Subject: snake robot for climbing and pipe work

Hello,

Our robotics laboratory studies how limbless machines get through places where wheels and people can't go: pipes, rubble, trees and poles. We need a modular snake robot, a chain of powered joints with a camera head at one end and a tether at the other. We expect to order six a year.

It must pass through a straight pipe of 60 mm bore. Stretched out, with the tether plug and its strain relief, it may be 1.15 m long. It may weigh 3.5 kg without the cable. Our gait software commands sixteen joint angles, pitch and yaw in equal number. Each joint must bend at least 80 degrees either way, move at 140 degrees a second and give 1.3 N m continuously. The robot must wrap once round a 100 mm pole, and hold its front 250 mm out level.

It works outdoors in rain, mud and sand, but won't dive. It falls and gets hit: allow for a 100 N knock on the head. We pull it out of pipes by the tether with up to 200 N. If the supply fails it must keep its shape, and holding a pose must take no power.

Our tether is a 7 mm cable for an eight-pin GX16 connector. It carries 36 V, RS-485 and NTSC video. The supply gives 54 W in normal use and 8 A at most. The body rolls over and over in one direction, and that mustn't wind up the tether. The head needs its own light.

We must be able to swap a damaged module with hand tools and no soldering.

We understand that you have a general prototype workshop, with outside suppliers for castings, mouldings, sheet metal, machining, gears, printing, springs, heat treatment, finishing and electronics.

Regards

---

**1. What the joints must carry**

- Lifting: 3.15 kg over about 0.94 m of body is 33 N/m. The first joint at least 250 mm behind the face is the fifth, at 69.5 + 4 × 50.8 = 273 mm. It needs 33 × 0.273² / 2 = 1.2 N m, so the 1.3 N m rating is needed almost in full.
- Knock: 100 N acts 68 mm ahead of the first joint, which gives 6.8 N m. No small gear train should carry that rigidly.
- Pull: 200 N runs through every joint and the tail.

**2. Sixteen single hinges, each rolled 90° to the last**

Eight universal joints would also give sixteen angles. But their crosses would sit where the wires want to pass, and each spare would hold two drives. Single hinges make one module, repeated sixteen times at a 50.8 mm pitch.

Like axes are then 101.6 mm apart. Round a 100 mm pole, each joint of one plane bends 2 × atan(50.8 / 76.9) = 67°. Eight of them cover 535°, about one and a half turns.

**3. Slim enough for the pipe, yet folding square**

The body is 50.8 mm across, 53.8 mm with its skins. Each module ends in a driven lobe of 16.2 mm radius and a passive arm of 12 mm radius. Facets at 45° let neighbours fold to 90° with about 0.9 mm between the facets. The housings touch about a degree later. The controller stops at 90°.

**4. The drive stands beside the joint**

A gearmotor on the joint axis would need 25 mm for the motor plus a multi-stage gearhead. That takes most of the body's width and closes the way for wires. Instead a 17 × 25 mm coreless motor stands parallel to a hollow output hub.

Four spur stages link them: 54/13 three times at module 0.3, then 56/10 at module 0.5, which makes 401 to 1.

- Torque: 3.76 mN m × 401 = 1.51 N m, or 1.33 N m after an estimated 12 % loss.
- Speed: 157°/s needs 10,500 rpm from a motor rated at 11,500.

At clutch slip the last mesh carries 6.8 N m / 14 mm = 490 N, so the third pinion and the hub's teeth are hardened. The fast wheels are brass. The gears run in bronze bushes on 1.5 mm hardened pins, held in the floor and by an aluminium bridge.

**5. A clutch where the torque is smallest**

Disc springs press the motor pinion against a nut on the shaft with about 70 N. It slips at 17 mN m, which is 6.8 N m at the joint before friction. A 3 N m peak needs only 8.5 mN m at the motor, so normal work stays at half the slip torque. A clutch at the hub would need 400 times the torque in the same space.

**6. A hub carried from one side**

The neighbour's arm needs the other side, so two thin bearings, 15 × 21 and 20 × 27 mm, stand 12.7 mm apart on the hub. With the chain straight, the knock tilts the second joint with 100 N × 119 mm = 11.9 N m, or 940 N on each bearing. Full-complement bearings carry 1.1 and 1.4 kN static. Further back, the slipping joint ahead keeps the tilt below this.

Four M2 screws and two 2 mm dowels join arm and hub. The hub is stainless 420, because two O-rings run on it in the weather.

**7. A brake that rests in either state**

A spring-applied magnet brake draws current whenever the robot moves, from a budget of 54 / 16 = 3.4 W a joint. A worm gear would hold, but would lose much of the motor's torque.

A pawl that locks the motor's rear shaft has to resist only 1.3 N m / 401 = 3.2 mN m at the rated torque, and 17 mN m as the clutch slips. Eighteen slots give parking positions 0.05° apart at the joint. Two shape-memory wires throw a lever, and a toggle spring keeps it at either end without power. A 330 µF store at 36 V holds about 0.2 J, to stop the motor and set the brake when the supply fails.

**8. Wires through the axis**

Outside cables would snag. The harness runs up the hub's 11.4 mm bore, where bending the joint only twists it. An 11.1 mm ring connector turns on a stalk in the arm and plugs into the neighbour's control board. The dowels engage first, then a guide pin, then the contacts. A magnet on the stalk's tip is read through the board as the joint encoder.

**9. Shell and skins**

Lower housing, upper housing and cap are 7075-T6, for 1 mm walls and small threads at low mass. Adhesive silicone skins, 1.5 mm thick, give grip.

**10. Head and tail**

The barrel screws off the head adapter on M45 × 1. Behind its face plate are an NTSC camera and four LEDs.

In the tail, a 25 × 37 mm bearing carries the GX16 socket. A twelve-way slip ring lets the body roll endlessly. Supply and return each have four ways of 2 A.

**Making**

- Housings and caps: 96 sets a year don't repay casting tools, so they are milled from solid, and the red and blue ones are anodised. Rooms open towards the seams, have cutter radii in their corners and rise in steps under the round shell.
- Gears: turned and hobbed separately, then pressed together, since a hob can't run out against a larger wheel.
- Hub: turned, hobbed, hardened and ground on its seats and seal track.
- Brake levers and shims: laser-cut. Skins: cut from sheet.
- Connector bodies: turned and drilled in laminate.
- Bought: motors, bearings, pins, O-rings, disc springs, contacts, plugs, camera and slip ring.

**Assembly and service**

1. Fit gear pins, lower bearing and cable guard in the lower housing. Add the gears, hub, spacer and bridge.
2. Build clutch and brake on the motor and screw it in.
3. Lay in the stalk with its connector and lead the harness down.
4. Choose the bearing shim by measured float and close the upper housing.
5. Fit the control board, cap and skins.
6. Build the chain from the tail, with four screws a joint. Fit the head last.

To swap a module, undo the four screws at each end and unplug it. Then renew the gasket on both joint faces, set the new module's address and zero the encoders of both joints.

**Check against the brief**

- 60 mm pipe: met, 53.8 mm.
- Length 1.15 m: met, 1.03 m with plug and boot.
- Mass 3.5 kg: met, 3.15 kg.
- Sixteen angles, 80°: met, ±90°.
- 140°/s: met, 157°/s.
- 1.3 N m continuous: to be tested. It depends on good grease; at a friction coefficient of 0.1 about 1.2 N m is left. If it falls short, the ratio must rise and the clutch be reset; up to 490 to 1 the motor still gives 140°/s.
- Front 250 mm level: to be tested for the same reason, as it needs 1.2 N m with the odd joints lifting. With the even ones, the sixth would need 1.7 N m, so the robot must first roll a quarter turn, or lift briefly above the rating and set the brakes. Whether that suits the laboratory is still to be asked.
- 100 mm pole: the angles suffice; grip is to be tested.
- 100 N knock: to be tested. On its rating the lower bearing has only 17 % in hand. The third gear pin is also highly stressed, at an estimated 950 MPa as the clutch slips.
- 200 N pull: met at the joints, where two dowels share it at 32 MPa in shear and the upper bearing takes about 205 N of its 1.4 kN. The bought plug's cable grip is to be tested.
- Shape kept without power: met once the brakes are set, up to the clutch's 6.8 N m at a joint, even with the supply off; with it on, only the electronics draw current. Setting the brakes on a supply failure is to be tested. At 2.7 N m on the joint the release wire has little spare, an estimated 4.7 N mm against 4.1.
- 54 W: to be tested over real gaits. All sixteen motors at rated torque and speed would give 16 × 4.5 W = 72 W at their shafts, and take about 90 W at an estimated 80 % efficiency. The controller needs a limit on their total power, which the design doesn't have yet.
- 8 A: met in motion, as the motors are limited to 16 × 0.36 = 5.8 A; the surge as the brakes' stores charge at switch-on is to be tested. Through less than 4.5 ohms, 36 V drives more than 8 A, so an inrush limiter must be added.
- Rain, mud and sand: O-rings and gasketed seams; to be tested. The silver housings and caps and the head adapter are still bare 7075, which corrodes, and must be clear anodised. The swivel has only its bearing's own seals and the GX16 plug none; if they leak, the cone needs a shaft seal and the socket a gasket.
- Tether, endless rolling and light: met. The picture, after 35 plug connections and a slip ring, is to be tested.
- Module swap: met, eight screws and no soldering.

design.py (build123d, millimetres) builds the pieces and their assembly, and ends with product, the parts list, where each made piece names the folder of its shop programs. Its other words: bodies: what moves as one, the first standing still; joins: how the copies of a body hold; joints: a tree, each at 0 in the pose drawn; couples: gears, screws, belts and cables; followers: pushed along until they touch; springs: their two ends; cables: drawn only; order: each copy with the way it comes from, and how far; show: about six seconds of the product at work; stands: false if it is held, hung or bolted down; yearly: how many are made in a year; spec: the ratings, loads, sizes and flows of such a product; drives: what moves each axis; tools: tool points with their payload; balances: it walks, flies, swims or balances. Part 1 of 4:

FILE: design.py
"""Modular snake robot: sixteen like joint modules between a camera head and a tethered tail.

A module's frame: x runs along the spine from its passive joint to its driven joint, z is the driven axis, y the passive one.
"""
import functools
import math
from itertools import pairwise

from build123d import *


def polar(radius, angle, centre=(0, 0)):
    return centre[0] + radius * math.cos(math.radians(angle)), centre[1] + radius * math.sin(math.radians(angle))


def both_sides(x, y):
    return [(x, y), (x, -y)]


ANGLES = [35, 62, -56, -55, 59, 38, -75, -15, 62, -11, -34, 27, 1, -10, -42, 60]
COUNT = len(ANGLES)
MIDDLE = 8
MIDDLE_PLACE = Location((0, 0, 134.4), (129, -22.5, -160))
TRAVEL, RATED_TORQUE = 90, 1.3
ROLL = 90  # from one module to the next

# ---- A module's outside
PITCH = 50.8
BODY_R = 25.4
HUB = (PITCH, 0)
LOBE_R, LOBE_TOP = 16.2, 5.8  # the driven half joint
ARM_R, ARM_FACE = 12, 6.35  # the passive half joint
BACK, FRONT = 16.7, 38.3  # the walls that the neighbours swing past
FRONT_FACET, REAR_FACET = 51.4, 1.9  # where the 45 degree facets cross the spine; neighbours meet at 91 degrees
BLEND, FRONT_EDGE_R, NOTCH_R, EDGE_BREAK = 3, 2, 1.5, 0.4
BREAK_END, BREAK_RUN_OUT = 37.1, 2.5  # the lobe's chamfer runs out before the facets, with this radius at its foot
SEAM = -16  # between lower housing and cap; the upper seam is z = 0
FAR = 40
SKIN_T, SKIN_GAP = 1.5, 0.1
SKIN_EDGE = dict(lobe=15.5, arm=11.6, front_facet=50.4, rear_facet=2.9, back=16.9, front=38.1)  # set back, so that skins clear at full bend

# ---- Screws: thread, pitch, tap drill, clearance hole, head, head height, key (ISO 4762)
SCREWS = {1.6: (0.35, 1.25, 1.8, 3, 1.6, 1.5), 2: (0.4, 1.6, 2.2, 3.8, 2, 1.5), 2.5: (0.45, 2.05, 2.7, 4.5, 2.5, 2), 3: (0.5, 2.5, 3.2, 5.5, 3, 2.5)}
DRILL_POINT = 140
CHIP_ROOM = 3  # pitches of drilled hole under a thread
CASE_SCREWS, CASE_SEAT, CASE_LENGTH, CASE_BORE, CASE_TAP = both_sides(21.5, 20.6), 7, 12, 4.8, 5.8
LOBE_SCREWS, LOBE_LENGTH, LOBE_HEAD, LOBE_TAP = both_sides(41.8, 13.9), 10, 3.8, 5
NOSE_SCREWS, NOSE_SEAT, NOSE_LENGTH, NOSE_TAP = both_sides(60.9, 9.1), -18.5, 6, 4.2
CORNER_SCREWS, CORNER_SEAT, SHORT_LENGTH = both_sides(24, 16), -17, 4
STALK_SCREWS, STALK_SEAT, STALK_LENGTH, STALK_MOUTH = [(-9, 12), (-9, 19.6)], 3.6, 5, 2.5
SHELL_HOLES, SHELL_TAP, SHELL_TOP = both_sides(32.8, 6.4), 3, 24.6  # spare M2 threads for hard shells
M2_BORE = 4
JOINT_HALF, JOINT_SEAT, JOINT_LENGTH, JOINT_TAP = 5.45, 22.3, 20, 4.8
JOINT_SCREWS = [(u * JOINT_HALF, v * JOINT_HALF) for v in (1, -1) for u in (1, -1)]
DOWELS, DOWEL_LENGTH, DOWEL_IN = both_sides(0, 7.7), 12, 3.5  # they enter the arm before the connector meets its guide pin
PIN_D, PIN_SLIP, PIN_PILOT, BOND_GAP = 2, 2.03, 1.9, 0.03  # the m6 dowels are pressed into H7 seats, and slip into the arm
SLOT_PLAY, SLOT_DEPTH = 0.2, 8.8  # one dowel locates in a hole, the other clocks in a slot, which takes up what the two housings stray
LEAD_IN, CLOSE_HOLE = 0.3, 1.7  # the close hole for M1.6 screws that also clock what they hold

# ---- Gear train, 401 to 1
FINE, PINION_TEETH, WHEEL_TEETH, FINE_SHIFT = 0.3, 13, 54, 0.3
COARSE, LAST_TEETH, HUB_TEETH, COARSE_SHIFT = 0.5, 10, 56, 0.4
PRESSURE_ANGLE, BACKLASH = 20, 0.04
FINE_CENTRES, COARSE_CENTRES = FINE * (PINION_TEETH + WHEEL_TEETH) / 2, COARSE * (LAST_TEETH + HUB_TEETH) / 2
TRAIN_ANGLES = (200, 209, 91, 83)  # from the hub to the third, second and first gear and on to the motor
THIRD = polar(COARSE_CENTRES, TRAIN_ANGLES[0], HUB)
SECOND = polar(FINE_CENTRES, TRAIN_ANGLES[1], THIRD)
FIRST = polar(FINE_CENTRES, TRAIN_ANGLES[2], SECOND)
MOTOR = polar(FINE_CENTRES, TRAIN_ANGLES[3], FIRST)
FIRST_FLOOR, SECOND_FLOOR, THIRD_FLOOR, DECK, HUB_FLOOR = -14.7, -12.9, -10.9, -10.6, -9.8
WHEEL_ROOM, MOTOR_ROOM, HUB_ROOM = 8.5, 8.8, 14.7
END_PLAY, WHEEL_RISE = 0.05, 0.25
FAST_WIDTH, FAST_BORE, SLOW_WIDTH, SLOW_BORE, SPACER_D = 1.5, 3.6, 2.5, 4.5, 3.32
FAST_GRIP, SLOW_GRIP = 0.04, 0.03  # each wheel is pressed on its pinion's turned-down teeth: they bite into brass, and are ground for steel
FAST_CHAMFER, THIRD_CHAMFER = 0.3, 0.5  # on the teeth's upper ends, which pass under the second pinion and under the upper bearing
FIRST_LENGTH, SECOND_TEETH_TO, SECOND_LENGTH, THIRD_LENGTH = 3.65, 5, 10.45, 8.45
GEAR_SPACER = (2.5, 8.6)  # under the bridge, beside the motor: the first pinion floats 0.15, and stays 0.25 under the slow wheel
BUSH_SEAT, BUSH_LENGTH, PIN_PASS = 2.7, 1.7, 2.1  # a bush in each end, so that the rim under the teeth stays thick
GEAR_PIN, GEAR_PIN_HOLE, LONG_PIN, FIRST_PIN_FOOT = 1.5, 1.55, 16, -16.6  # each held in floor and bridge; thin, for little friction: 950 MPa in the third as the clutch slips
GEAR_AXES = [FIRST, SECOND, THIRD]
WHEEL_HOLES, WHEEL_HOLE_D = [polar(5, 60 * k) for k in range(6)], 3.2
BRIDGE_SEAT, BRIDGE_T, BRIDGE_SCREWS, BRIDGE_LENGTH, BRIDGE_TAP = -2.3, 2, [(25.7, -21.2), (38.6, 11.6)], 5, 3.7
BRIDGE_EAR, BRIDGE_PLAY, BRIDGE_GAP, BRIDGE_HEAD_ROOM = 2.1, 0.02, 0.2, 1.6  # its ears fit their seats, which take the 310 N of a slipping clutch

# ---- Output hub, its bearings (6702 and 6704) and seals
HUB_D, HUB_BORE, HUB_FOOT, SEAL_LEAD = 19, 11.4, -15.2, (0.35, 1)
HUB_GEAR, HUB_RECESS, RECESS_R, HUB_WAY = (-7.7, -2.7), (24.2, 3.9), 0.5, (13.4, -0.5)
HUB_HOLES, HUB_HOLE = [polar(7.6, 22.5 * k) for k in range(16) if k % 2 or k % 8 == 0], (2.5, 6)  # they lighten it, between the threads and the dowels
LOWER_BEARING, LOWER_SEAT, LOWER_SHOULDER, LOWER_LIP = (15, 21, 4), -15, 16, 19.6
UPPER_BEARING, UPPER_SEAT, UPPER_SHOULDER = (20, 27, 4), -2.3, 21.6
SHIM, HUB_FLOAT = (24.8, 26.8, 0.3), 0.02  # on the upper outer ring; it is picked from 0.2 to 0.65 in steps of 0.05, so that the hub floats by 0.05 at most
SHIM_SEAT = UPPER_SEAT + UPPER_BEARING[2] + SHIM[2] + HUB_FLOAT
RING_SHARE, RELIEF = 0.42, 0.2  # of a bearing's section, each ring
RING_GRIP, SHAFT_GRIP, RING_PLAY = 0.02, 0.01, 0.01  # N7 and k5 where a ring is pressed, G6 and g5 where it slides
UPPER_BORE = UPPER_BEARING[1] + RING_PLAY  # one ring of each bearing slides, so the module opens and shuts without force on the balls
SEAL_CORD, SEAL_BORE, GROOVE_D, GROOVE_W, GROOVES = 0.8, 19.2, 20.4, 1.1, (2.6, 4.15)  # squeezed by 12 %, for little drag
SPIGOT_PLAY, SPIGOT_ENDS = 0.03, (-145, 128)

# ---- Motor (coreless, 17 x 25, 36 V) and slip clutch
MOTOR_D, MOTOR_LENGTH, MOTOR_PILOT, PILOT_LENGTH, SHAFT_D, FRONT_SHAFT, REAR_SHAFT = 17, 25, 6, 0.8, 2, 6.6, 4.2
MOTOR_HOLES = [polar(5, TRAIN_ANGLES[3] + turn) for turn in (90, -90)]
MOTOR_TAP, DECK_UNDER, SMALL_LENGTH, SMALL_BORE = 3, -12.4, 4, 3.3
PILOT_DRILL, PILOT_FLOOR, CLUTCH_ROOM, SHROUD_R = 5.8, -13, 5.2, 3.4  # the clutch turns in a bore of its own, which the control board closes
MOTOR_TOP = DECK + MOTOR_LENGTH
TERMINALS, TERMINAL_D = [polar(7, 25), polar(7, -25)], 0.8
GLUE_BORE = 2.03
STEP_D, STEP_BORE, STEP_FROM, STEP_THREAD = 1.6, 1.65, 1, 2.9  # the front shaft is stepped, and ends in a thread
RETAINER_D, RETAINER_T = 4.6, 0.5
RETAINER_Z = DECK - STEP_FROM - RETAINER_T
# The retainer stands on the shaft's shoulder. The hub is a nut: it is drawn up until the greased pinion slips at 17 mN m (about 70 N).
# A thin nut is then jammed on it with 200 N: the pair holds with 38 mN m, and a slip puts 8.5 on it.
DISC_SPRING, DISC_FREE, DISC_STACK = (4.75, 2.36, 0.25), 0.76, 0.6  # a pair, free and fitted
DISC_SPIGOT, SPIGOT_ROOT_R = (2.3, DISC_SPRING[2]), 0.1  # on the retainer and on the pinion: each centres its own disc, from free to flat
MOTOR_PINION_LENGTH, CLUTCH_D, CLUTCH_LENGTH, CLUTCH_FLATS = 1.8, 3.3, 1.4, (2.5, 0.7)
MOTOR_PINION_Z = RETAINER_Z - DISC_STACK - MOTOR_PINION_LENGTH
CLUTCH_Z, LOCKNUT = MOTOR_PINION_Z - CLUTCH_LENGTH, (3.2, 1)  # ISO 4035

# ---- Brake, measured from the motor's axis
BOARD_T = 0.8
BRAKE_TOP = MOTOR_TOP + BOARD_T
COLLAR_R, COLLAR_BORE, COLLAR_H, COLLAR_GAP, COLLAR_LUG, PIVOT_LUG = 9.4, 17.04, 3.4, (10, 140), 1.8, 1.5
BRAKE_SCREWS = [(3.3, -10.3), (6.4, -8.7)]
BRAKE_HALF, BRAKE_END, BRAKE_CORNERS, BRAKE_CUT, BRAKE_SHAFT_HOLE = 8.3, -25.5, 2, 4, 3
PARKING_R, PARKING_SLOTS, SLOT_W, SLOT_END = 5.2, 18, 1, 4.5
PARKING_T, PARKING_HUB, PARKING_LENGTH, PARKING_RISE, INSULATOR_D = 0.8, 4.4, 3, 0.15, 6.4
# The pivot lies on the gear's tangent at the pawl, and the pawl's flanks are arcs about it: a tooth's push turns the pawl neither in nor out, and friction holds it.
PAWL_ANGLE, PAWL_ARM, PAWL_DEPTH, PAWL_CLEAR, PAWL_TIP, PAWL_W = 198, 8.4, 0.6, 0.25, 0.7, 1.2
PIVOT = polar(PAWL_ARM, PAWL_ANGLE + 90, polar(PARKING_R, PAWL_ANGLE))
PIVOT_D, PIVOT_TAIL, PIVOT_SEAT, PIVOT_NECK, PIVOT_HEAD = 1.55, 1.27, 1.3, (2, 0.75), (3, 0.35)
# The spring lever lies on the pawl, on the same pivot. The wires throw it, and the toggle, which passes centre halfway, keeps it at either end.
PAWL_SWING, LEVER_ARM, LEVER_ANGLE, TOGGLE_GAP = 7, 7.5, -93, 2.8
LEVER_TIP, SPRING_ANCHOR = polar(LEVER_ARM, LEVER_ANGLE, PIVOT), polar(LEVER_ARM + TOGGLE_GAP, LEVER_ANGLE - PAWL_SWING / 2, PIVOT)
LEVER_T, LEVER_W, LEVER_HOLE, LEVER_EYE_R, LEVER_TIP_R, PEG_BOSS_R = 0.8, 1, 1.6, 1.4, 0.7, 1.2
LEVER_Z = LEVER_T + 2 * END_PLAY
LEVER_TOP = LEVER_Z + LEVER_T
# The counterweights put the common centre of mass of pawl and lever on the pivot, so that a knock doesn't throw them.
PAWL_WEIGHT, LEVER_WEIGHT, WEIGHT_R = polar(3.3, -55, PIVOT), polar(4, 40, PIVOT), 1.5
# A hot wire pulls with 0.78 N a leg (172 MPa), and a cold one resists with 0.31. The first frees the brake with 4.7 N mm: the other wire takes 1.6, the toggle 0.6,
# the pivot 0.3, and the pawl 0.8 at the joint's rated torque or 1.6 at 2.7 N m. The second sets it with 4 N mm against 2.8.
RELEASE_ARM, SET_ARM = 3, 2.6
ANCHORS = [polar(RELEASE_ARM, 180, PIVOT), polar(SET_ARM, 0, PIVOT)]
PEG_D, PEG_BELOW, PEG_FLANGE, PEG_PLAY = 1.5, 0.75, (1.9, 0.25), 0.05  # the insulators reach down beside the pawl, and the first lifts it by its finger
POSTS, POST_D, POST_TAIL, POST_UNDER = [(-5.2, -22.8), (-4, -24.4), (-1.8, -24.4)], 1.2, 0.8, 0.3  # the wires pass on both sides of the toggle
CRIMP_H, CRIMP_HOLE, ANCHOR_TAIL = 0.9, 0.4, 1.5  # the head of a post or an anchor; the wires run straight through it
WIRE_Z = LEVER_TOP + PEG_FLANGE[1] + CRIMP_H / 2
EYELET_H, SOLDER_GAP = 1.3, 0.1
# The hairpin pushes with 0.4 N, and holds the lever at either end with 0.6 N mm.
SPRING_WIRE, SPRING_HOLE, SPRING_DEPTH, SPRING_KNEE, SPRING_HOOK, SPRING_BEND, SPRING_PRELOAD, SPRING_SLOT = 0.3, 0.4, 6, 0.6, 0.8, 0.4, 12, 1
# The lever sets the pawl only through a torsion spring of 0.27 N mm. On a tooth's top that gives way, at 0.36 N mm: the wire ends its stroke, and the pawl drops into the next slot.
COIL_WIRE, COIL_R, COIL_PITCH, COIL_RISE, COIL_REACH, COIL_PRELOAD = 0.2, 1.25, 0.22, 0.35, 4, 12

# ---- Stalk and 11.1 mm ring connector, along the neighbour's driven axis
CONTROL_TOP = -17.6
STALK_D, STALK_JOURNAL, STALK_SPIGOT = 4, 2.5, 1.48  # the connector floats by 0.25 on the journal, and only its pins locate it
MAGNET, MAGNET_FOOT, JOURNAL_END = (4, 1.5, 2), -17.1, -11.8
FLAG, FLAG_R, FLAG_PLAY = (-10.9, STALK_D / 2, 9, 22.3), 2, 0.03  # x from, x to, y from, y to
CONNECTOR_D, CONNECTOR_H, CONNECTOR_FOOT, CONNECTOR_BORE, MAGNET_ROOM = 11.1, 5, -16.9, 3, (4.6, 1.9)
CONTACT_R = 4
POWER_ANGLES, SIGNAL_ANGLES = (20, -20), (48, 69, 90, 111, -48, -69, -90)  # on the side where the wires leave, so that they hang straight in a straight joint
POWER_CONTACT, SIGNAL_CONTACT, POTTING = (1.9, 1, 4.8), (1, 0.5, 3.8), 0.1  # socket's seat, pin, pin's height; the gap round a contact that is bonded in
SOCKET_LENGTH, SOCKET_DEPTH, SOCKET_LIP, PIN_DOWN, PIN_COLLAR = 8.5, 4.6, 0.05, 3.2, 0.4
# The guide pin enters 3.8 before any contact. Its funnel turns the connector home from 30 degrees either way, and it takes the harness's twist.
GUIDE, GUIDE_D, GUIDE_HOLE, FUNNEL_D = (-3.8, 0), 1.55, 1.6, 4.4
GUIDE_UP, GUIDE_POINT, GUIDE_COLLAR, GUIDE_TAIL = 8.6, (0.3, 1.2), 2.2, (1.2, 1.1)

# ---- Rooms and wire ways inside the housings
CHANNEL_DEPTH, CHANNEL_MOUTH, CHANNEL_Y, CHANNEL_END, POCKET_R = 3.3, 4.2, (8.5, 16), 24, 2
ARM_POCKET, ARM_POCKET_DEPTH = (7.3, 18, 7.5, 22), 10.5
FLAG_POCKET, FLAG_POCKET_DEPTH = (-3.7, 3.7, 7.5, 18), 6  # between the joint screws
SIDE_POCKET, SIDE_POCKET_DEPTH = [(26.3, 17), (26.3, 20.4)], 9.5
UNDER_RING, UNDER_WALL, UNDER_ARCS = (13.45, 3.5), 1, [(-23, 23), (61, 93), (-93, -61), (133, 185), (213, 227)]  # hollows in the underside, round the lower bearing's seat
DECK_HOLLOW, DECK_HOLLOW_R = [(29, 15.2), (37.4, 12.4)], 2.1
WELL, WELL_R, WELL_FLOOR = [(19.3, 12.8), (19.9, 14.6)], 2.2, -14
BAY, BAY_MOUTH = (19.3, 24.2, 8.3, 13.9), (21.3, 13.4)  # under the motor: the harness and one screw
RIBBON_WAY, RIBBON_SLOT, RIBBON_ROOF = (33.6, 40.2, -15.4, -10), (34.9, 38.9, -15.4, -13.4), 4.6
GUARD_T, GUARD_W, GUARD_GAP, GUARD_FOOT, GUARD_TOP = 0.5, 5, 0.5, -14, -7  # it keeps the flat cable on the wall, away from the slow wheel
FACET_WALL = 0.7  # at the corners of the stairs behind the brake lever
ROOF_WALL, ROOF_LEVELS, ROOF_CORNER, ROOF_FRONT = 1, (14.6, 15.5, 16.3, 17.6, 18.3, 19, 20.2, 21.2, 22.2, 23.1), 2.5, 37.3
BOSS_R, SEAT_WALL_R, SHELL_BOSS_R, SHELL_BOSS_Z = 3.2, 14.4, 2.1, 19
CAP_WALL, CAP_LEVELS, CAP_BOSS_R = 1, (-17.2, -18.4, -19.4, -20.3, -21.1, -21.9, -22.6, -23.2, -23.7), 3
LIP_T, LIP_H, LIP_PLAY, SIDE_LIP, REAR_LIP = 0.9, 1, 0.04, (39.5, 43), 6
BOARD_SCREWS, BOARD_POST_R, BOARD_TAP, PIN_BOSS_R = both_sides(46, 11.6), 1.8, 3.9, 2.2
CONTROL_HALF, CONTROL_REAR, CONTROL_NOTCH = 13.9, 22.5, 3.4
HARNESS_NOTCH, RIBBON_NOTCH = (24.8, 5), (6, 1)  # in the control board: the leads come round its edges to plugs underneath
POWER_PLUG, POWER_PLUG_AT, POWER_PITCH, POWER_HOLE = (8, 6, 3.2), (36, 6.6), 2.5, 1.1
SIGNAL_PLUG, SIGNAL_PLUG_AT, SIGNAL_PITCH = (4.8, 8.6, 1.8), (34.4, -1.4), 0.8
RIBBON_SOCKET, RIBBON_SOCKET_AT, RIBBON_MOUTH = (4.2, 4, 1), (36.9, -9.4), (2.6, 2, 0.35)
RIBBON_PITCH, RIBBON_PADS = 0.5, (0.6, -24.2)  # four ways; the pads on the brake board, from the motor's axis

# ---- Head, along x from its joint; the barrel along z from its rear end, the face from the front
FACE_X, FACE_TURN, ADAPTER_END = 69.5, -12, 40
HEAD_LAND, HEAD_SEAL_BORE, HEAD_LAND_END, HEAD_GROOVE, HEAD_SEAL = 46.9, 47, 43.8, (44.6, 41, 43), (44.5, 1.5)
HEAD_THREAD, FINE_PITCH, THREAD_RELIEF, HEAD_THREAD_END = 45, 1, (0.8, 1.8), 50.5
HEAD_ROOM_D, HEAD_FLOOR, HEAD_SUMP, HEAD_WAY_D, HEAD_WAY_Y, HEAD_WAY_END = 41, 25, (29, 18.5), 6, 14, 2
HEAD_STALK_BORE, HEAD_FLANGE, HEAD_STALK_TOP, HEAD_SHANK_D, HEAD_PULL_TAP = 10, 6, 24.8, 5, 3
ACCESS_X, ACCESS_SINK, ACCESS_LENGTH = 20.6, 25.1, 6
BARREL_LENGTH, BARREL_NOSE_R, BARREL_TAPER, BARREL_ROOM_D, BULKHEAD = FACE_X - ADAPTER_END, 22, 8.5, 42, 8.5
BARREL_SEAL_END, BARREL_THREAD_END, BARREL_RELIEF, BARREL_BLEND = 4, 11.5, (45.4, 2), 15
RIB_GROOVES, RIB_GROOVE = [4.5 + 2.6 * k for k in range(5)], (1.2, 0.8)
BAND_T, BAND_FROM, BAND_TO, BAND_DIP = 0.6, 10.5, 29, 0.3
FACE_D, FACE_T, FACE_SINK, FACE_SEAT_D, FACE_OPENING = 40.4, 4, 0.6, 40.5, 38
FACE_SEAT = FACE_SINK + FACE_T
FACE_GROOVE, FACE_SEAL = (38.9, 2.3, 1.3), (38.8, 1)
FACE_SCREWS, FACE_SCREW_SEAT, FACE_SCREW_LENGTH, FACE_LUG_R, SEAL_WASHER = both_sides(0, 16.2), 3, 5, 3.2, (2.6, 4.6, 0.5)
LENS, LENS_WINDOW_D, WINDOW_T, WINDOW_GAP = (-5.4, 0), 16, 1.5, 0.15
LED_R, LED_ANGLES, LED_HOLE, LED_WINDOW_W = 14.3, (-43.5, -14.5, 14.5, 43.5), 5.2, 7
LAMP_SCREWS, LAMP_R, LAMP_T, LAMP_NOTCH = [polar(15.7, 115), polar(15.7, -115)], 18.6, 1, 3.7
CAMERA_BARREL, CAMERA_SEAT, CAMERA_BODY, CAMERA_FRONT = (14, 7.4), 14.1, (18, 14), 1.7
HEAD_PLUG, HEAD_PLUG_AT, CAMERA_PADS = (3.4, 6.8, 7), (11, 0), (7, 8)  # 2 x 5 at 1.27

# ---- Tail, along x from the last arm's axis
TAIL_SHOULDER, TAIL_THREAD, TAIL_END, TAIL_ROOM = -27, 48, -34.5, (43, -26)
CONE_BARREL, CONE_END, CONE_END_D, CONE_BLEND, CONE_THREAD_END = -40, -54, 35, 15, -35.5
TAIL_BEARING, TAIL_BEARING_X, TAIL_LIP_D, SWIVEL_GAP = (25, 37, 7), -38, 34, 0.2  # 6805
# A pull on the plug goes through the swivel's flange into the cone's shoulder, a push through the circlip and the retainer into the tail housing.
CLIP_T, CLIP_GROOVE, CLIP_SLOT, CLIP_EDGE, CLIP_ROOM = 1.2, 23.9, 1.3, 1.7, 2  # DIN 471, 25 x 1.2
CLIP_BACK, CLIP_LUG, CLIP_GAP, CLIP_HOLE = 3, (4, 4.4), 4.2, 2
TAIL_RETAINER_D, TAIL_RETAINER_NOSE, TAIL_RETAINER_PLAY = 46.6, 0.7, 0.1
SWIVEL_FLANGE, SWIVEL_LENGTH, SWIVEL_BORE, PANEL_T, PANEL_HOLE = (27.6, 1.5), 21.5, 20, 2, 16.2  # for a GX16 socket
SLIP_RING, SLIP_RING_SEAT, SLIP_RING_X, SLIP_ROTOR = (15.5, 17), 15.55, -18, (5, 4.5)
DRIVER_T, DRIVER_GRIP = 3, 0.5  # a soft disc turns the rotor without straining its bearing, and pulls off with the cone
CARRIER_T, CARRIER_SKIRT = 1, (10.4, 4.2)  # a cup over the pins' soldered tails; a notch as wide as the wire way runs right down its skirt
TAIL_WAY_D, TAIL_WAY_Z, TAIL_WAY_END = 6, -18.4, -4  # way and notch have 13 mm2 in common, for twelve leads of 0.8
LEAD_SLOT_W, LEAD_SLOT_END, LEAD_SLOT_X = 8, -17, -13  # the stator's leads leave its back by this slot
SOCKET_CUP_R = 4
SOCKET_THREAD, SOCKET_FRONT, SOCKET_FLANGE, SOCKET_REAR, SOCKET_CUPS, SOCKET_INSIDE, SOCKET_NUT = 16, 11.5, (19, 2.5), 7.5, 4.5, 13.2, (18, 2)
PLUG_SLEEVE, PLUG_BODY, PLUG_RING, PLUG_LENGTH, TETHER_D = 12.9, 17, (19, 4.5, 15), 32, 7
BOOT = [(9.5, 24), (9.5, 35), (6.5, 60), (4.8, 88)]


# ---- Shapes that several pieces share
def rod(d, start, end, at=(0, 0)):
    """A plain cylinder along z."""
    return Solid.make_cylinder(d / 2, abs(end - start), Plane((*at, min(start, end))))


def slab(low, high):
    return Solid.make_box(8 * FAR, 8 * FAR, high - low, Plane((-4 * FAR, -4 * FAR, low)))


def turned(outline, axis=Axis.Z):
    """A body of revolution from (radius, place along the axis) corners."""
    with BuildPart() as part:
        with BuildSketch(Plane.XZ):
            with BuildLine():
                Polyline([p if axis == Axis.Z else p[::-1] for p in outline], close=True)
            make_face()
        revolve(axis=axis)
    return part.part


def ring(bore, outside, length):
    return turned([(bore / 2, 0), (outside / 2, 0), (outside / 2, length), (bore / 2, length)])


def blind_hole(d, depth):
    """A drilled hole down from z = 0, with the drill's point."""
    return turned([(0, 0), (d / 2, 0), (d / 2, -depth), (0, -depth - point_length(d))])


def point_length(d):
    return d / 2 / math.tan(math.radians(DRILL_POINT / 2))


def drilled_depth(size, depth):
    return depth + CHIP_ROOM * SCREWS[size][0]


def tapped_hole(size, depth):
    """A blind thread down from z = 0, over its tap drill's hole."""
    return rod(size, 0, -depth) + blind_hole(SCREWS[size][1], drilled_depth(size, depth))


def screw_hole(size, bore):
    """A clearance hole below z = 0 and the head's counterbore above it."""
    return rod(SCREWS[size][2], 0, -FAR) + rod(bore, 0, FAR)


def sunk_hole(size, head):
    clear = SCREWS[size][2]
    return turned([(0, 0), (head / 2, 0), (clear / 2, (clear - head) / 2), (clear / 2, -FAR), (0, -FAR)])


def lead_in(d):
    """The chamfer at the mouth of a hole that goes down from z = 0."""
    return Solid.make_cone(d / 2 - LEAD_IN, d / 2 + LEAD_IN, 2 * LEAD_IN, Plane((0, 0, -2 * LEAD_IN)))


def pocket_lead_in(outline, down=1):
    """The same round a pocket in the seam."""
    mouth = Face(outline.face().outer_wire().offset_2d(LEAD_IN))
    return Solid.extrude_taper(mouth, (0, 0, -2 * LEAD_IN * down), 45)


def down_at(points, z):
    return [Pos(*p, z) for p in points]


def up_at(points, z):
    return [Pos(*p, z) * Rot(180, 0, 0) for p in points]


def across_at(points, y):
    """Places on the arm, for what runs along the passive axis."""
    return [Pos(x, y, z) * Rot(-90, 0, 0) for x, z in points]


def beside(points, origin):
    return [(x + origin[0], y + origin[1]) for x, y in points]


def panel(x0, x1, y0, y1, radius=0):
    with BuildSketch() as sketch:
        with Locations(((x0 + x1) / 2, (y0 + y1) / 2)):
            Rectangle(x1 - x0, y1 - y0)
        if radius:
            fillet(sketch.vertices(), radius)
    return sketch.sketch


def disc(radius, at):
    with BuildSketch() as sketch:
        with Locations(at):
            Circle(radius)
    return sketch.sketch


def bar(start, end, radius):
    with BuildSketch() as sketch:
        SlotArc(Edge.make_line(start, end), 2 * radius)
    return sketch.sketch


def arc_slot(radius, start, end, width, centre=(0, 0)):
    with BuildSketch() as sketch:
        SlotArc(Edge.make_three_point_arc(*(polar(radius, angle, centre) for angle in (start, (start + end) / 2, end))), width)
    return sketch.sketch


def sector(inner, outer, start, end):
    with BuildSketch() as sketch:
        with BuildLine():
            for radius in (inner, outer):
                ThreePointArc(polar(radius, start), polar(radius, (start + end) / 2), polar(radius, end))
            for angle in (start, end):
                Line(polar(inner, angle), polar(outer, angle))
        make_face()
    return sketch.sketch


def cutter_corners(outline, radius):
    """The part of a pocket's outline that a cutter of that radius reaches."""
    return Face(outline.face().outer_wire().offset_2d(-radius).offset_2d(radius))


def prism(outline, start, end):
    """The outline, drawn in plan, between two heights."""
    return Compound([Solid.extrude(Pos(0, 0, start) * face, (0, 0, end - start)) for face in outline.faces()])


def tip_radius(module, teeth, shift):
    return module * (teeth / 2 + 1 + shift)


def gear_outline(module, teeth, shift, backlash, pressure_angle):
    """Involute teeth, the first of them on +x."""
    pressure = math.radians(pressure_angle)
    base, tip = module * teeth / 2 * math.cos(pressure), tip_radius(module, teeth, shift)
    root = tip - 2.25 * module
    involute = lambda a: math.tan(a) - a
    thick = module * (math.pi / 2 + 2 * shift * math.tan(pressure)) - backlash
    half = lambda r: math.degrees(thick / (module * teeth) + involute(pressure) - involute(math.acos(min(base / r, 1))))
    low = max(base, root)
    flank, step, edges = (low, (low + tip) / 2, tip), 360 / teeth, []
    for k in range(teeth):
        at = lambda r, side, turn=0: polar(r, (k + turn) * step + side * half(r))
        for side in (-1, 1):
            edges.append(Edge.make_three_point_arc(*(at(r, side) for r in flank)))
            if low > root:
                edges.append(Edge.make_line(at(root, side), at(low, side)))
        edges.append(Edge.make_three_point_arc(at(tip, -1), at(tip, 0), at(tip, 1)))
        edges.append(Edge.make_three_point_arc(at(root, 1), at(root, 0, 0.5), at(root, -1, 1)))
    return Face(Wire(edges))


PINION_GEAR = (FINE, PINION_TEETH, FINE_SHIFT, 0, PRESSURE_ANGLE)
WHEEL_GEAR = (FINE, WHEEL_TEETH, -FINE_SHIFT, BACKLASH, PRESSURE_ANGLE)
LAST_GEAR = (COARSE, LAST_TEETH, COARSE_SHIFT, 0, PRESSURE_ANGLE)
OUTPUT_GEAR = (COARSE, HUB_TEETH, -COARSE_SHIFT, BACKLASH, PRESSURE_ANGLE)


# ---- The module's outer body, from which housings, cap and skins are cut
def plan_outline(lobe=LOBE_R, facet=FRONT_FACET):
    """Seen along the driven axis: the lobe and the two front facets."""
    with BuildSketch() as sketch:
        knee = facet - lobe
        Polygon((-FAR, -FAR), (facet - FAR, -FAR), (knee, -lobe), (PITCH, -lobe), (PITCH, lobe), (knee, lobe), (facet - FAR, FAR), (-FAR, FAR), align=None)
        fillet(sketch.vertices().filter_by(lambda v: abs(v.X - knee) < 1e-6), BLEND)
        with Locations(HUB):
            Circle(lobe)
    return sketch.sketch


def side_outline(arm=ARM_R, facet=REAR_FACET):
    """Seen along the passive axis: the arm and the two rear facets."""
    with BuildSketch() as sketch:
        knee = facet + arm
        Polygon((0, -arm), (knee, -arm), (facet + FAR, -FAR), (2 * FAR, -FAR), (2 * FAR, FAR), (facet + FAR, FAR), (knee, arm), (0, arm), align=None)
        fillet(sketch.vertices().filter_by(lambda v: abs(v.X - knee) < 1e-6), BLEND)
        Circle(arm)
    return sketch.sketch


def notch_outline(back=BACK, radius=NOTCH_R):
    """The room for the lobe of the module behind."""
    with BuildSketch() as sketch:
        add(panel(-FAR, back, -FAR, ARM_FACE))
        if radius:
            fillet(sketch.vertices().sort_by_distance((back, ARM_FACE, 0))[0], radius)
    return sketch.sketch


def front_outline(front=FRONT, facet=FRONT_FACET):
    """The room for the arm of the module ahead."""
    with BuildSketch() as sketch:
        Polygon((facet - FAR, -FAR), (2 * FAR, -FAR), (2 * FAR, FAR), (facet - FAR, FAR), (front, facet - front), (front, front - facet), align=None)
        fillet(sketch.vertices().filter_by(lambda v: abs(v.X - front) < 1e-6), FRONT_EDGE_R)
    return sketch.sketch


def envelope(lobe=LOBE_R, arm=ARM_R, front_facet=FRONT_FACET, rear_facet=REAR_FACET, back=BACK, front=FRONT):
    with BuildPart() as part:
        extrude(plan_outline(lobe, front_facet), amount=FAR - 1, both=True)
        extrude(Plane.XZ * side_outline(arm, rear_facet), amount=FAR - 1, both=True, mode=Mode.INTERSECT)
        add(prism(notch_outline(back), -FAR, FAR), mode=Mode.SUBTRACT)
        add(prism(front_outline(front, front_facet), LOBE_TOP, FAR), mode=Mode.SUBTRACT)
    return part.part


def spine_cylinder(seam_towards):
    return Solid.make_cylinder(BODY_R, 3 * FAR, Plane((-FAR, 0, 0), x_dir=seam_towards, z_dir=(1, 0, 0)))


def body_slice(low, high):
    with BuildPart() as part:
        add(envelope())
        add(slab(low, high), mode=Mode.INTERSECT)
        add(spine_cylinder((0, 0, 1 if low < 0 else -1)), mode=Mode.INTERSECT)
    return part.part


# ---- Housings
def channel_outline():
    """The harness's way from the arm's face to the motor."""
    with BuildSketch() as sketch:
        add(panel(-CHANNEL_MOUTH, CHANNEL_MOUTH, 0, CHANNEL_Y[0] + POCKET_R, POCKET_R))
        add(panel(0, CHANNEL_END, *CHANNEL_Y, POCKET_R))
        fillet(sketch.vertices().sort_by_distance((CHANNEL_MOUTH, CHANNEL_Y[0], 0))[0], POCKET_R / 2)
    return sketch.sketch


def flag_pocket():
    return panel(FLAG[0] - FLAG_PLAY, FLAG[1] + FLAG_PLAY, FLAG[2] - FLAG_PLAY, FLAG[3] + FLAG_PLAY, FLAG_R + FLAG_PLAY)


def bridge_outline(play=0):
    with BuildSketch() as sketch:
        Polygon(BRIDGE_SCREWS[0], THIRD, BRIDGE_SCREWS[1], FIRST, align=None)
        offset(amount=BRIDGE_EAR - play)
    return sketch.sketch


def gear_rooms():
    """Each pocket in the lower housing's top, with its floor."""
    return [("the first gear's room", disc(WHEEL_ROOM, FIRST), FIRST_FLOOR), ("the harness well", bar(*WELL, WELL_R), WELL_FLOOR), ("the second gear's room", disc(WHEEL_ROOM, SECOND), SECOND_FLOOR),
            ("the third gear's room", disc(WHEEL_ROOM, THIRD), THIRD_FLOOR), ("the flat cable's way", panel(*RIBBON_WAY, POCKET_R), THIRD_FLOOR), ("the motor's room", disc(MOTOR_ROOM, MOTOR), DECK),
            ("the arm's hollow", panel(*ARM_POCKET, POCKET_R), -ARM_POCKET_DEPTH), ("the hub's room", disc(HUB_ROOM, HUB), HUB_FLOOR), ("the harness channel", channel_outline(), -CHANNEL_DEPTH),
            ("the hollow under the stalk", panel(*FLAG_POCKET, POCKET_R), -FLAG_POCKET_DEPTH), ("the hollow beside the motor", bar(*SIDE_POCKET, WELL_R), -SIDE_POCKET_DEPTH),
            ("the bridge's seat", bridge_outline(), BRIDGE_SEAT), ("the stalk's seat", flag_pocket(), -STALK_D / 2)]


def ribbon_slot_outline():
    x0, x1, y0, y1 = RIBBON_SLOT
    radius = (y1 - y0) / 2
    return bar((x0 + radius, y0 + radius), (x1 - radius, y0 + radius), radius)


def bay_outline():
    return panel(*BAY, POCKET_R) + disc(POCKET_R, BAY_MOUTH)


def under_rooms():
    """Each pocket in the lower housing's underside, with its roof."""
    radius, width = UNDER_RING
    arcs = [("a hollow round the bearing", arc_slot(radius, start, end, width, HUB), (THIRD_FLOOR if start > 90 else HUB_FLOOR) - UNDER_WALL) for start, end in UNDER_ARCS]
    return [("the harness's bay", bay_outline(), DECK_UNDER), ("the hollow under the motor", bar(*DECK_HOLLOW, DECK_HOLLOW_R), DECK - UNDER_WALL), *arcs]


def under_posts():
    """What stands on the underside and reaches the control board."""
    return [*((at, BOARD_POST_R) for at in BOARD_SCREWS), (FIRST, PIN_BOSS_R), (MOTOR, SHROUD_R)]


def inner_limits(z, wall):
    """How far back and how far out a room may reach at height z."""
    return max(BACK + wall, abs(z) + REAR_FACET + wall * math.sqrt(2)), math.sqrt((BODY_R - wall) ** 2 - z * z)


def lips():
    """Three short lips that locate the cap."""
    side, rear = LOBE_R - CAP_WALL - LIP_PLAY, inner_limits(CAP_LEVELS[0], CAP_WALL)[0] + LIP_PLAY
    return [panel(*SIDE_LIP, side - LIP_T, side), panel(*SIDE_LIP, -side, LIP_T - side), panel(rear, rear + LIP_T, -REAR_LIP, REAR_LIP / 2)]


SLOT_PLACE, DOWEL_PLACE = across_at(DOWELS, ARM_FACE)


def dowel_slot_outline():
    """It points at the other dowel."""
    return bar((0, -SLOT_PLAY), (0, SLOT_PLAY), PIN_SLIP / 2)


def arm_holes(side):
    """Joint screws in one half of an arm, and the dowel's slot in the upper half or its hole in the lower."""
    screws = [place * screw_hole(2, M2_BORE) for place in across_at([p for p in JOINT_SCREWS if p[1] * side > 0], JOINT_SEAT)]
    if side > 0:
        return [*screws, SLOT_PLACE * (prism(dowel_slot_outline(), -1, SLOT_DEPTH).solid() + pocket_lead_in(dowel_slot_outline(), -1))]
    return [*screws, DOWEL_PLACE * (rod(PIN_SLIP, -1, FAR) + Rot(180, 0, 0) * lead_in(PIN_SLIP))]


def within_arm(holes):
    """The holes stop where they leave the arm's face."""
    return [hole & Solid.make_box(FAR, FAR, 2 * FAR, Plane((-FAR / 2, ARM_FACE - 1, -FAR))) for hole in holes]


@functools.cache
def make_lower_housing():
    with BuildPart() as part:
        add(body_slice(SEAM, 0))
        for lip in lips():
            tongue = prism(lip, SEAM - LIP_H, SEAM).solid()
            add(tongue.chamfer(LEAD_IN, None, tongue.faces().sort_by(Axis.Z)[0].edges()))
        for at, radius in under_posts():
            add(rod(2 * radius, SEAM, CONTROL_TOP, at))
        for _, outline, floor in gear_rooms():
            add(prism(outline, floor, 1), mode=Mode.SUBTRACT)
        for _, outline, roof in under_rooms():
            add(prism(outline, SEAM - 2, roof), mode=Mode.SUBTRACT)
        add(prism(ribbon_slot_outline(), SEAM, THIRD_FLOOR), mode=Mode.SUBTRACT)
        add([rod(LOWER_BEARING[1] + BOND_GAP, 0, LOWER_SEAT, HUB), rod(LOWER_LIP, 0, SEAM, HUB)], mode=Mode.SUBTRACT)
        add([rod(MOTOR_PILOT, 0, DECK_UNDER, MOTOR), rod(PILOT_DRILL, 0, PILOT_FLOOR, MOTOR), rod(CLUTCH_ROOM, 0, -FAR, MOTOR)], mode=Mode.SUBTRACT)
        add([rod(GEAR_PIN_HOLE, 0, foot, at) for at, foot in zip(GEAR_AXES, (FIRST_PIN_FOOT, -FAR, -FAR))], mode=Mode.SUBTRACT)
        add([rod(CLOSE_HOLE, DECK, DECK_UNDER, at) + rod(SMALL_BORE, DECK_UNDER, -FAR, at) for at in beside(MOTOR_HOLES, MOTOR)], mode=Mode.SUBTRACT)
        add([Pos(*HUB) * lead_in(2 * HUB_ROOM), Pos(*HUB, HUB_FLOOR) * lead_in(LOWER_BEARING[1] + BOND_GAP), Pos(*MOTOR, DECK) * lead_in(MOTOR_PILOT)], mode=Mode.SUBTRACT)
        add([place * lead_in(GEAR_PIN_HOLE) for place in down_at([FIRST], FIRST_FLOOR) + up_at([SECOND, THIRD], SEAM)], mode=Mode.SUBTRACT)
        for seat in (bridge_outline(), flag_pocket()):
            add(pocket_lead_in(seat), mode=Mode.SUBTRACT)
        add([rod(2, SEAM, DECK, at) for at in CORNER_SCREWS], mode=Mode.SUBTRACT)
        for places, size, depth in ((down_at(CASE_SCREWS, 0), 2.5, CASE_TAP), (down_at(LOBE_SCREWS, 0), 2, LOBE_TAP), (down_at(BRIDGE_SCREWS, BRIDGE_SEAT), 1.6, BRIDGE_TAP),
                                    (up_at(NOSE_SCREWS, SEAM), 2, NOSE_TAP), (up_at(BOARD_SCREWS, CONTROL_TOP), 1.6, BOARD_TAP)):
            add([place * tapped_hole(size, depth) for place in places], mode=Mode.SUBTRACT)
        add(within_arm(arm_holes(-1)), mode=Mode.SUBTRACT)
    return part.part


def roof_outline(z):
    """The room for motor and brake, as far as it reaches at height z."""
    rear, side = max(BACK + ROOF_WALL, inner_limits(z, FACET_WALL)[0]), inner_limits(z, ROOF_WALL)[1]
    facet = FRONT_FACET - ROOF_WALL * math.sqrt(2)
    knee = min(facet - ROOF_FRONT, side - 1)
    with BuildSketch() as sketch:
        Polygon((rear, -side), (ROOF_FRONT - side + knee, -side), (ROOF_FRONT, -knee), (ROOF_FRONT, knee), (ROOF_FRONT - side + knee, side), (rear, side), align=None)
        add([disc(SEAT_WALL_R, HUB), *(disc(BOSS_R, at) for at in CASE_SCREWS)], mode=Mode.SUBTRACT)
        if z > SHELL_BOSS_Z:
            add([bar(at, (FRONT, at[1]), SHELL_BOSS_R) for at in SHELL_HOLES], mode=Mode.SUBTRACT)
    return cutter_corners(sketch.sketch, ROOF_CORNER)

def upper_rooms():
    """Each pocket in the upper housing's underside, with its roof."""
    return [*((f"the motor's room to {z:g}", roof_outline(z), z) for z in ROOF_LEVELS), ("the arm's hollow", panel(*ARM_POCKET, POCKET_R), ARM_POCKET_DEPTH),
            ("the flat cable's way", panel(*RIBBON_WAY, POCKET_R), RIBBON_ROOF), ("the harness channel", channel_outline(), CHANNEL_DEPTH), ("the stalk's seat", flag_pocket(), STALK_D / 2),
            ("the hollow over the stalk", panel(*FLAG_POCKET, POCKET_R), FLAG_POCKET_DEPTH), *(("a bridge screw's room", disc(BRIDGE_EAR, at), BRIDGE_HEAD_ROOM) for at in BRIDGE_SCREWS)]


def spigot_outline():
    """The ring that centres the upper bearing in the gear room, open where the bridge passes."""
    return Pos(*HUB) * sector(UPPER_BORE / 2, HUB_ROOM - SPIGOT_PLAY, *SPIGOT_ENDS)


def stalk_screw_mouths():
    # The counterbores are opened to the arm's end, where they would leave a feather edge
    return [bar((x, y), (-ARM_R - 1, y), STALK_MOUTH / 2) for x, y in STALK_SCREWS]


def lobe_edge_break():
    """A chamfer round the lobe's nose, which clears the corner of the next arm."""
    corner = turned([(LOBE_R - EDGE_BREAK, LOBE_TOP), (LOBE_R, LOBE_TOP - EDGE_BREAK), (LOBE_R + 1, LOBE_TOP - EDGE_BREAK), (LOBE_R + 1, LOBE_TOP)])
    return corner & Solid.make_box(FAR, 2 * FAR, FAR, Plane((0, -FAR, 0)))


def flank_edge_breaks():
    """The chamfer goes on along both flanks, which lie in that corner at full bend."""
    ways = zip(both_sides(BREAK_END, LOBE_R + BREAK_RUN_OUT), both_sides(PITCH + LOBE_R, LOBE_R + BREAK_RUN_OUT))
    return [Pos(0, 0, LOBE_TOP) * Solid.extrude_taper(bar(*ends, BREAK_RUN_OUT + EDGE_BREAK).face(), (0, 0, -2 * EDGE_BREAK), 45) for ends in ways]


@functools.cache
def make_upper_housing():
    with BuildPart() as part:
        add(body_slice(0, FAR))
        add(Pos(*HUB) * lobe_edge_break(), mode=Mode.SUBTRACT)
        add(flank_edge_breaks(), mode=Mode.SUBTRACT)
        add(prism(spigot_outline(), UPPER_SEAT, 0))
        for _, outline, roof in upper_rooms():
            add(prism(outline, 0, roof), mode=Mode.SUBTRACT)
        add([rod(UPPER_BORE, 0, SHIM_SEAT, HUB), rod(SEAL_BORE, 0, LOBE_TOP, HUB)], mode=Mode.SUBTRACT)
        add([rod(GROOVE_D, z, z + GROOVE_W, HUB) for z in GROOVES], mode=Mode.SUBTRACT)
        add([up_at([HUB], UPPER_SEAT)[0] * lead_in(UPPER_BORE), up_at([HUB], SHIM_SEAT)[0] * lead_in(SEAL_BORE), pocket_lead_in(flag_pocket(), -1)], mode=Mode.SUBTRACT)
        add([place * screw_hole(2.5, CASE_BORE) for place in down_at(CASE_SCREWS, CASE_SEAT)], mode=Mode.SUBTRACT)
        add([place * screw_hole(2, M2_BORE) for place in down_at(STALK_SCREWS, STALK_SEAT)], mode=Mode.SUBTRACT)
        add([prism(mouth, STALK_SEAT, FAR) for mouth in stalk_screw_mouths()], mode=Mode.SUBTRACT)
        add([place * sunk_hole(2, LOBE_HEAD) for place in down_at(LOBE_SCREWS, LOBE_TOP)], mode=Mode.SUBTRACT)
        add([place * (tapped_hole(2, SHELL_TAP) + rod(2, 0, 1)) for place in down_at(SHELL_HOLES, SHELL_TOP)], mode=Mode.SUBTRACT)
        add(within_arm(arm_holes(1)), mode=Mode.SUBTRACT)
    return part.part


def cap_outline(z):
    """The room for the control board, as far as it reaches at height z."""
    rear, side = inner_limits(z, CAP_WALL)
    with BuildSketch() as sketch:
        add(plan_outline(LOBE_R - CAP_WALL, FRONT_FACET - CAP_WALL * math.sqrt(2)))
        side = min(side, LOBE_R - CAP_WALL / 2)
        add(panel(rear, 2 * FAR, -side, side), mode=Mode.INTERSECT)
        add([disc(CAP_BOSS_R, at) for at in NOSE_SCREWS + CORNER_SCREWS], mode=Mode.SUBTRACT)
    room = sketch.sketch.faces().sort_by(SortBy.AREA)[-1]
    return cutter_corners(room, POCKET_R)


@functools.cache
def make_cap():
    with BuildPart() as part:
        add(body_slice(-FAR, SEAM))
        for above, z in pairwise((SEAM, *CAP_LEVELS)):
            add(prism(cap_outline(z), z, above), mode=Mode.SUBTRACT)
        add([place * screw_hole(2, M2_BORE) for place in up_at(NOSE_SCREWS, NOSE_SEAT) + up_at(CORNER_SCREWS, CORNER_SEAT)], mode=Mode.SUBTRACT)
    return part.part


# ---- Skins: adhesive silicone sheet, split on the housings' seams
SKIN_HOLES = dict(nose=(2.4, both_sides(60.5, 8.7)), corner=(4.4, CORNER_SCREWS), case=(3, both_sides(21.7, 20.9)), shell=(2.4, SHELL_HOLES), joint=(4, JOINT_SCREWS))


def skin_face(low, high, side, holes):
    """The skin's inner face: the body's round between two heights, on one side or (0) on both."""
    with BuildPart() as zone:
        add(envelope(**SKIN_EDGE))
        add(slab(low + SKIN_GAP, high - SKIN_GAP), mode=Mode.INTERSECT)
        if "corner" in holes:  # the notches run out to the back
            add([prism(bar(at, (BACK, at[1]), SKIN_HOLES["corner"][0] / 2), -FAR, 0) for at in CORNER_SCREWS], mode=Mode.SUBTRACT)
            add(prism(panel(0, CORNER_SCREWS[0][0] - 0.5, -FAR, FAR), -FAR, 0), mode=Mode.SUBTRACT)
        for name in (name for name in holes if name != "corner"):
            d, points = SKIN_HOLES[name]
            add([place * rod(d, 0, FAR) for place in across_at(points, 0)] if name == "joint" else [rod(d, -FAR, FAR, p) for p in points], mode=Mode.SUBTRACT)
    barrel = spine_cylinder((0, 0, 1 if low < 0 else -1)).faces().filter_by(GeomType.CYLINDER)[0]
    patches = [f for f in barrel.intersect(zone.part).faces() if f.center().Y * side >= 0]
    return max(patches, key=lambda f: f.area)


SKINS = dict(cap=(-FAR, SEAM, 0, ("nose", "corner")), back=(0, FAR, 0, ("case", "shell", "joint")), arm=(SEAM, 0, 1, ("joint",)), side=(SEAM, 0, -1, ()))


def skin(name):
    with BuildPart() as part:
        thicken(skin_face(*SKINS[name]), amount=SKIN_T)
    return part.part


def make_cap_skin():
    return skin("cap")


def make_back_skin():
    return skin("back")


def make_arm_skin():
    return skin("arm")


def make_side_skin():
    return skin("side")


# ---- Gear train
def make_gear_bridge():
    with BuildPart() as part:
        with BuildSketch():
            add(bridge_outline(BRIDGE_PLAY))
            add([disc(MOTOR_D / 2 + BRIDGE_GAP, MOTOR), disc(UPPER_BEARING[1] / 2 + BRIDGE_GAP, HUB)], mode=Mode.SUBTRACT)
            add([disc(GEAR_PIN_HOLE / 2, at) for at in GEAR_AXES] + [disc(SCREWS[1.6][2] / 2, at) for at in BRIDGE_SCREWS], mode=Mode.SUBTRACT)
        extrude(amount=BRIDGE_T)
        add([place * lead_in(GEAR_PIN_HOLE) for place in up_at(GEAR_AXES, 0)], mode=Mode.SUBTRACT)
    return part.part


def hub_outline():
    """Radius and height of the output hub's outside, without its teeth, from the foot up."""
    low, high, root = (LOWER_BEARING[0] - RING_PLAY) / 2, (UPPER_BEARING[0] + SHAFT_GRIP) / 2, tip_radius(*OUTPUT_GEAR[:3]) - 2.5 * COARSE
    step, top = LOWER_SEAT + LOWER_BEARING[2], UPPER_SEAT + UPPER_BEARING[2]
    return [(low - LEAD_IN, HUB_FOOT), (low, HUB_FOOT + LEAD_IN), (low, step), (LOWER_SHOULDER / 2, step), (LOWER_SHOULDER / 2, HUB_GEAR[0]), (root, HUB_GEAR[0]),
            (root, HUB_GEAR[1]), (UPPER_SHOULDER / 2, HUB_GEAR[1]), (UPPER_SHOULDER / 2, UPPER_SEAT), (high, UPPER_SEAT), (high, top - LEAD_IN), (high - LEAD_IN, top), (HUB_D / 2, top),
            (HUB_D / 2, ARM_FACE - SEAL_LEAD[1]), (HUB_D / 2 - SEAL_LEAD[0], ARM_FACE)]


def joint_face_holes():
    """Four threads and two dowel seats in the face that an arm is screwed to."""
    seat = rod(PIN_D, 0, -DOWEL_IN) + blind_hole(PIN_PILOT, DOWEL_IN + 1) + lead_in(PIN_D)
    return [place * tapped_hole(2, JOINT_TAP) for place in down_at(JOINT_SCREWS, ARM_FACE)] + [place * seat for place in down_at(DOWELS, ARM_FACE)]


HUB_INSIDE = [(HUB_WAY[0] / 2, HUB_FOOT), (HUB_WAY[0] / 2, HUB_WAY[1] - (HUB_WAY[0] - HUB_BORE) / 2), (HUB_BORE / 2, HUB_WAY[1]), (HUB_BORE / 2, ARM_FACE - LEAD_IN), (HUB_BORE / 2 + LEAD_IN, ARM_FACE)]


def make_output_hub():
    with BuildPart() as part:
        add(turned(hub_outline() + HUB_INSIDE[::-1]))
        add(prism(gear_outline(*OUTPUT_GEAR) - disc(LOWER_SHOULDER / 2, (0, 0)), *HUB_GEAR))
        recess = Pos(0, 0, HUB_GEAR[0]) * ring(LOWER_SHOULDER, *HUB_RECESS)
        add(recess.fillet(RECESS_R, recess.faces().sort_by(Axis.Z)[-1].edges().filter_by(GeomType.CIRCLE)), mode=Mode.SUBTRACT)
        add(joint_face_holes() + [place * blind_hole(*HUB_HOLE) for place in down_at(HUB_HOLES, ARM_FACE)], mode=Mode.SUBTRACT)
    return part.part


def make_bearing_shim():
    return ring(*SHIM)


SEAT_LEAD = 0.2
# gear, bore, wheel seat's diameter and length, where the teeth end, whole length
PINIONS = dict(motor=(PINION_GEAR, STEP_BORE, 0, 0, MOTOR_PINION_LENGTH, MOTOR_PINION_LENGTH),
               first=(PINION_GEAR, BUSH_SEAT, FAST_BORE + FAST_GRIP, WHEEL_RISE + FAST_WIDTH, FIRST_LENGTH, FIRST_LENGTH),
               second=(PINION_GEAR, PIN_PASS, FAST_BORE + FAST_GRIP, WHEEL_RISE + FAST_WIDTH, SECOND_TEETH_TO, SECOND_LENGTH),
               third=(LAST_GEAR, PIN_PASS, SLOW_BORE + SLOW_GRIP, WHEEL_RISE + SLOW_WIDTH, THIRD_LENGTH, THIRD_LENGTH))


def tooth_chamfer(gear, end, size):
    """What is turned off the upper edge of a gear's blank."""
    tip = tip_radius(*gear[:3])
    return turned([(tip - size, end), (tip + size, end), (tip + size, end - 2 * size)])


def pinion(name, end_chamfer=0):
    gear, bore, seat_d, seat, teeth_to, length = PINIONS[name]
    with BuildPart() as part:
        add(prism(gear_outline(*gear), 0, teeth_to))
        if end_chamfer:
            add(tooth_chamfer(gear, teeth_to, end_chamfer), mode=Mode.SUBTRACT)
        if length > teeth_to:
            add(rod(SPACER_D, teeth_to, length))
        if seat:
            add(turned([(seat_d / 2 - SEAT_LEAD, 0), (seat_d, 0), (seat_d, seat), (seat_d / 2, seat), (seat_d / 2, SEAT_LEAD)]), mode=Mode.SUBTRACT)
            add([rod(BUSH_SEAT, 0, BUSH_LENGTH), rod(BUSH_SEAT, length - BUSH_LENGTH, length)], mode=Mode.SUBTRACT)
        add(rod(bore, 0, length), mode=Mode.SUBTRACT)
    return part.part


def make_motor_pinion():
    with BuildPart() as part:
        add(pinion("motor"))
        add(Pos(0, 0, MOTOR_PINION_LENGTH) * ring(STEP_BORE, *DISC_SPIGOT))
    return part.part


def make_first_pinion():
    return pinion("first")


def make_second_pinion():
    return pinion("second")


def make_third_pinion():
    return pinion("third", THIRD_CHAMFER)


BUSH_R = (BUSH_SEAT - BOND_GAP) / 2
BUSH_OUTSIDE = [(BUSH_R - LEAD_IN, BUSH_LENGTH), (BUSH_R, BUSH_LENGTH - LEAD_IN), (BUSH_R, 0)]


def make_gear_bush():
    return turned([*BUSH_OUTSIDE, (GEAR_PIN_HOLE / 2, 0), (GEAR_PIN_HOLE / 2, BUSH_LENGTH)])


def make_gear_spacer():
    return ring(GEAR_PIN_HOLE, *GEAR_SPACER)


def wheel(width, bore, end_chamfer=0):
    with BuildPart() as part:
        with BuildSketch():
            add(gear_outline(*WHEEL_GEAR))
            Circle(bore / 2, mode=Mode.SUBTRACT)
            with Locations(*WHEEL_HOLES):
                Circle(WHEEL_HOLE_D / 2, mode=Mode.SUBTRACT)
        extrude(amount=width)
        add(Pos(0, 0, width) * lead_in(bore), mode=Mode.SUBTRACT)
        if end_chamfer:
            add(tooth_chamfer(WHEEL_GEAR, width, end_chamfer), mode=Mode.SUBTRACT)
    return part.part


def make_fast_wheel():
    return wheel(FAST_WIDTH, FAST_BORE, FAST_CHAMFER)


def make_slow_wheel():
    return wheel(SLOW_WIDTH, SLOW_BORE)


def make_clutch_hub():
    across, length = CLUTCH_FLATS
    with BuildPart() as part:
        add(ring(STEP_D, CLUTCH_D, CLUTCH_LENGTH))
        with BuildSketch(), Locations((0, across), (0, -across)):
            Rectangle(2 * across, across)
        extrude(amount=length, mode=Mode.SUBTRACT)
    return part.part


RETAINER_OUTSIDE = [(DISC_SPIGOT[0] / 2, -DISC_SPIGOT[1]), (DISC_SPIGOT[0] / 2, 0), (RETAINER_D / 2, 0), (RETAINER_D / 2, RETAINER_T)]


def make_spring_retainer():
    return turned([*RETAINER_OUTSIDE, (STEP_BORE / 2, RETAINER_T), (STEP_BORE / 2, -DISC_SPIGOT[1])])


def make_cable_guard():
    """A plug in the flat cable's slot, and on it a wall that stands on the floor beside the slow wheel."""
    x0, x1, wall, _ = RIBBON_SLOT
    middle, face = (x0 + x1) / 2, wall + GUARD_GAP
    with BuildPart() as part:
        with BuildSketch(Plane.XY.offset(GUARD_FOOT)):
            add(ribbon_slot_outline())
            offset(amount=-BOND_GAP)
            add(panel(x0, x1, face, 0), mode=Mode.INTERSECT)
        extrude(amount=THIRD_FLOOR - GUARD_FOOT, dir=(0, 0, 1))
        chamfer(part.faces().sort_by(Axis.Z)[0].edges(), LEAD_IN)
        add(prism(panel(middle - GUARD_W / 2, middle + GUARD_W / 2, face, face + GUARD_T), THIRD_FLOOR, GUARD_TOP))
    return part.part


# ---- Brake
def collar_outline():
    with BuildSketch() as blank:
        Circle(COLLAR_R)
        add([bar(*BRAKE_SCREWS, COLLAR_LUG), disc(PIVOT_LUG, PIVOT)])
        fillet(blank.vertices().filter_by(lambda v: v.Y < -1 and abs(math.hypot(v.X, v.Y) - COLLAR_R) < 1e-4), 1)
        Circle(COLLAR_BORE / 2, mode=Mode.SUBTRACT)
        add(sector(1, 2 * COLLAR_R, *COLLAR_GAP), mode=Mode.SUBTRACT)
    return blank.sketch


def make_motor_collar():
    with BuildPart() as part:
        extrude(collar_outline(), amount=COLLAR_H, dir=(0, 0, 1))
        add([*(rod(1.6, 0, COLLAR_H, at) for at in BRAKE_SCREWS), rod(PIVOT_SEAT, 0, COLLAR_H, PIVOT), Rot(180, 0, 0) * lead_in(COLLAR_BORE)], mode=Mode.SUBTRACT)
    return part.part


def swung(point, angle=PAWL_SWING):
    """Where a point of either lever goes when the brake is set."""
    x, y = point[0] - PIVOT[0], point[1] - PIVOT[1]
    return polar(math.hypot(x, y), math.degrees(math.atan2(y, x)) - angle, PIVOT)
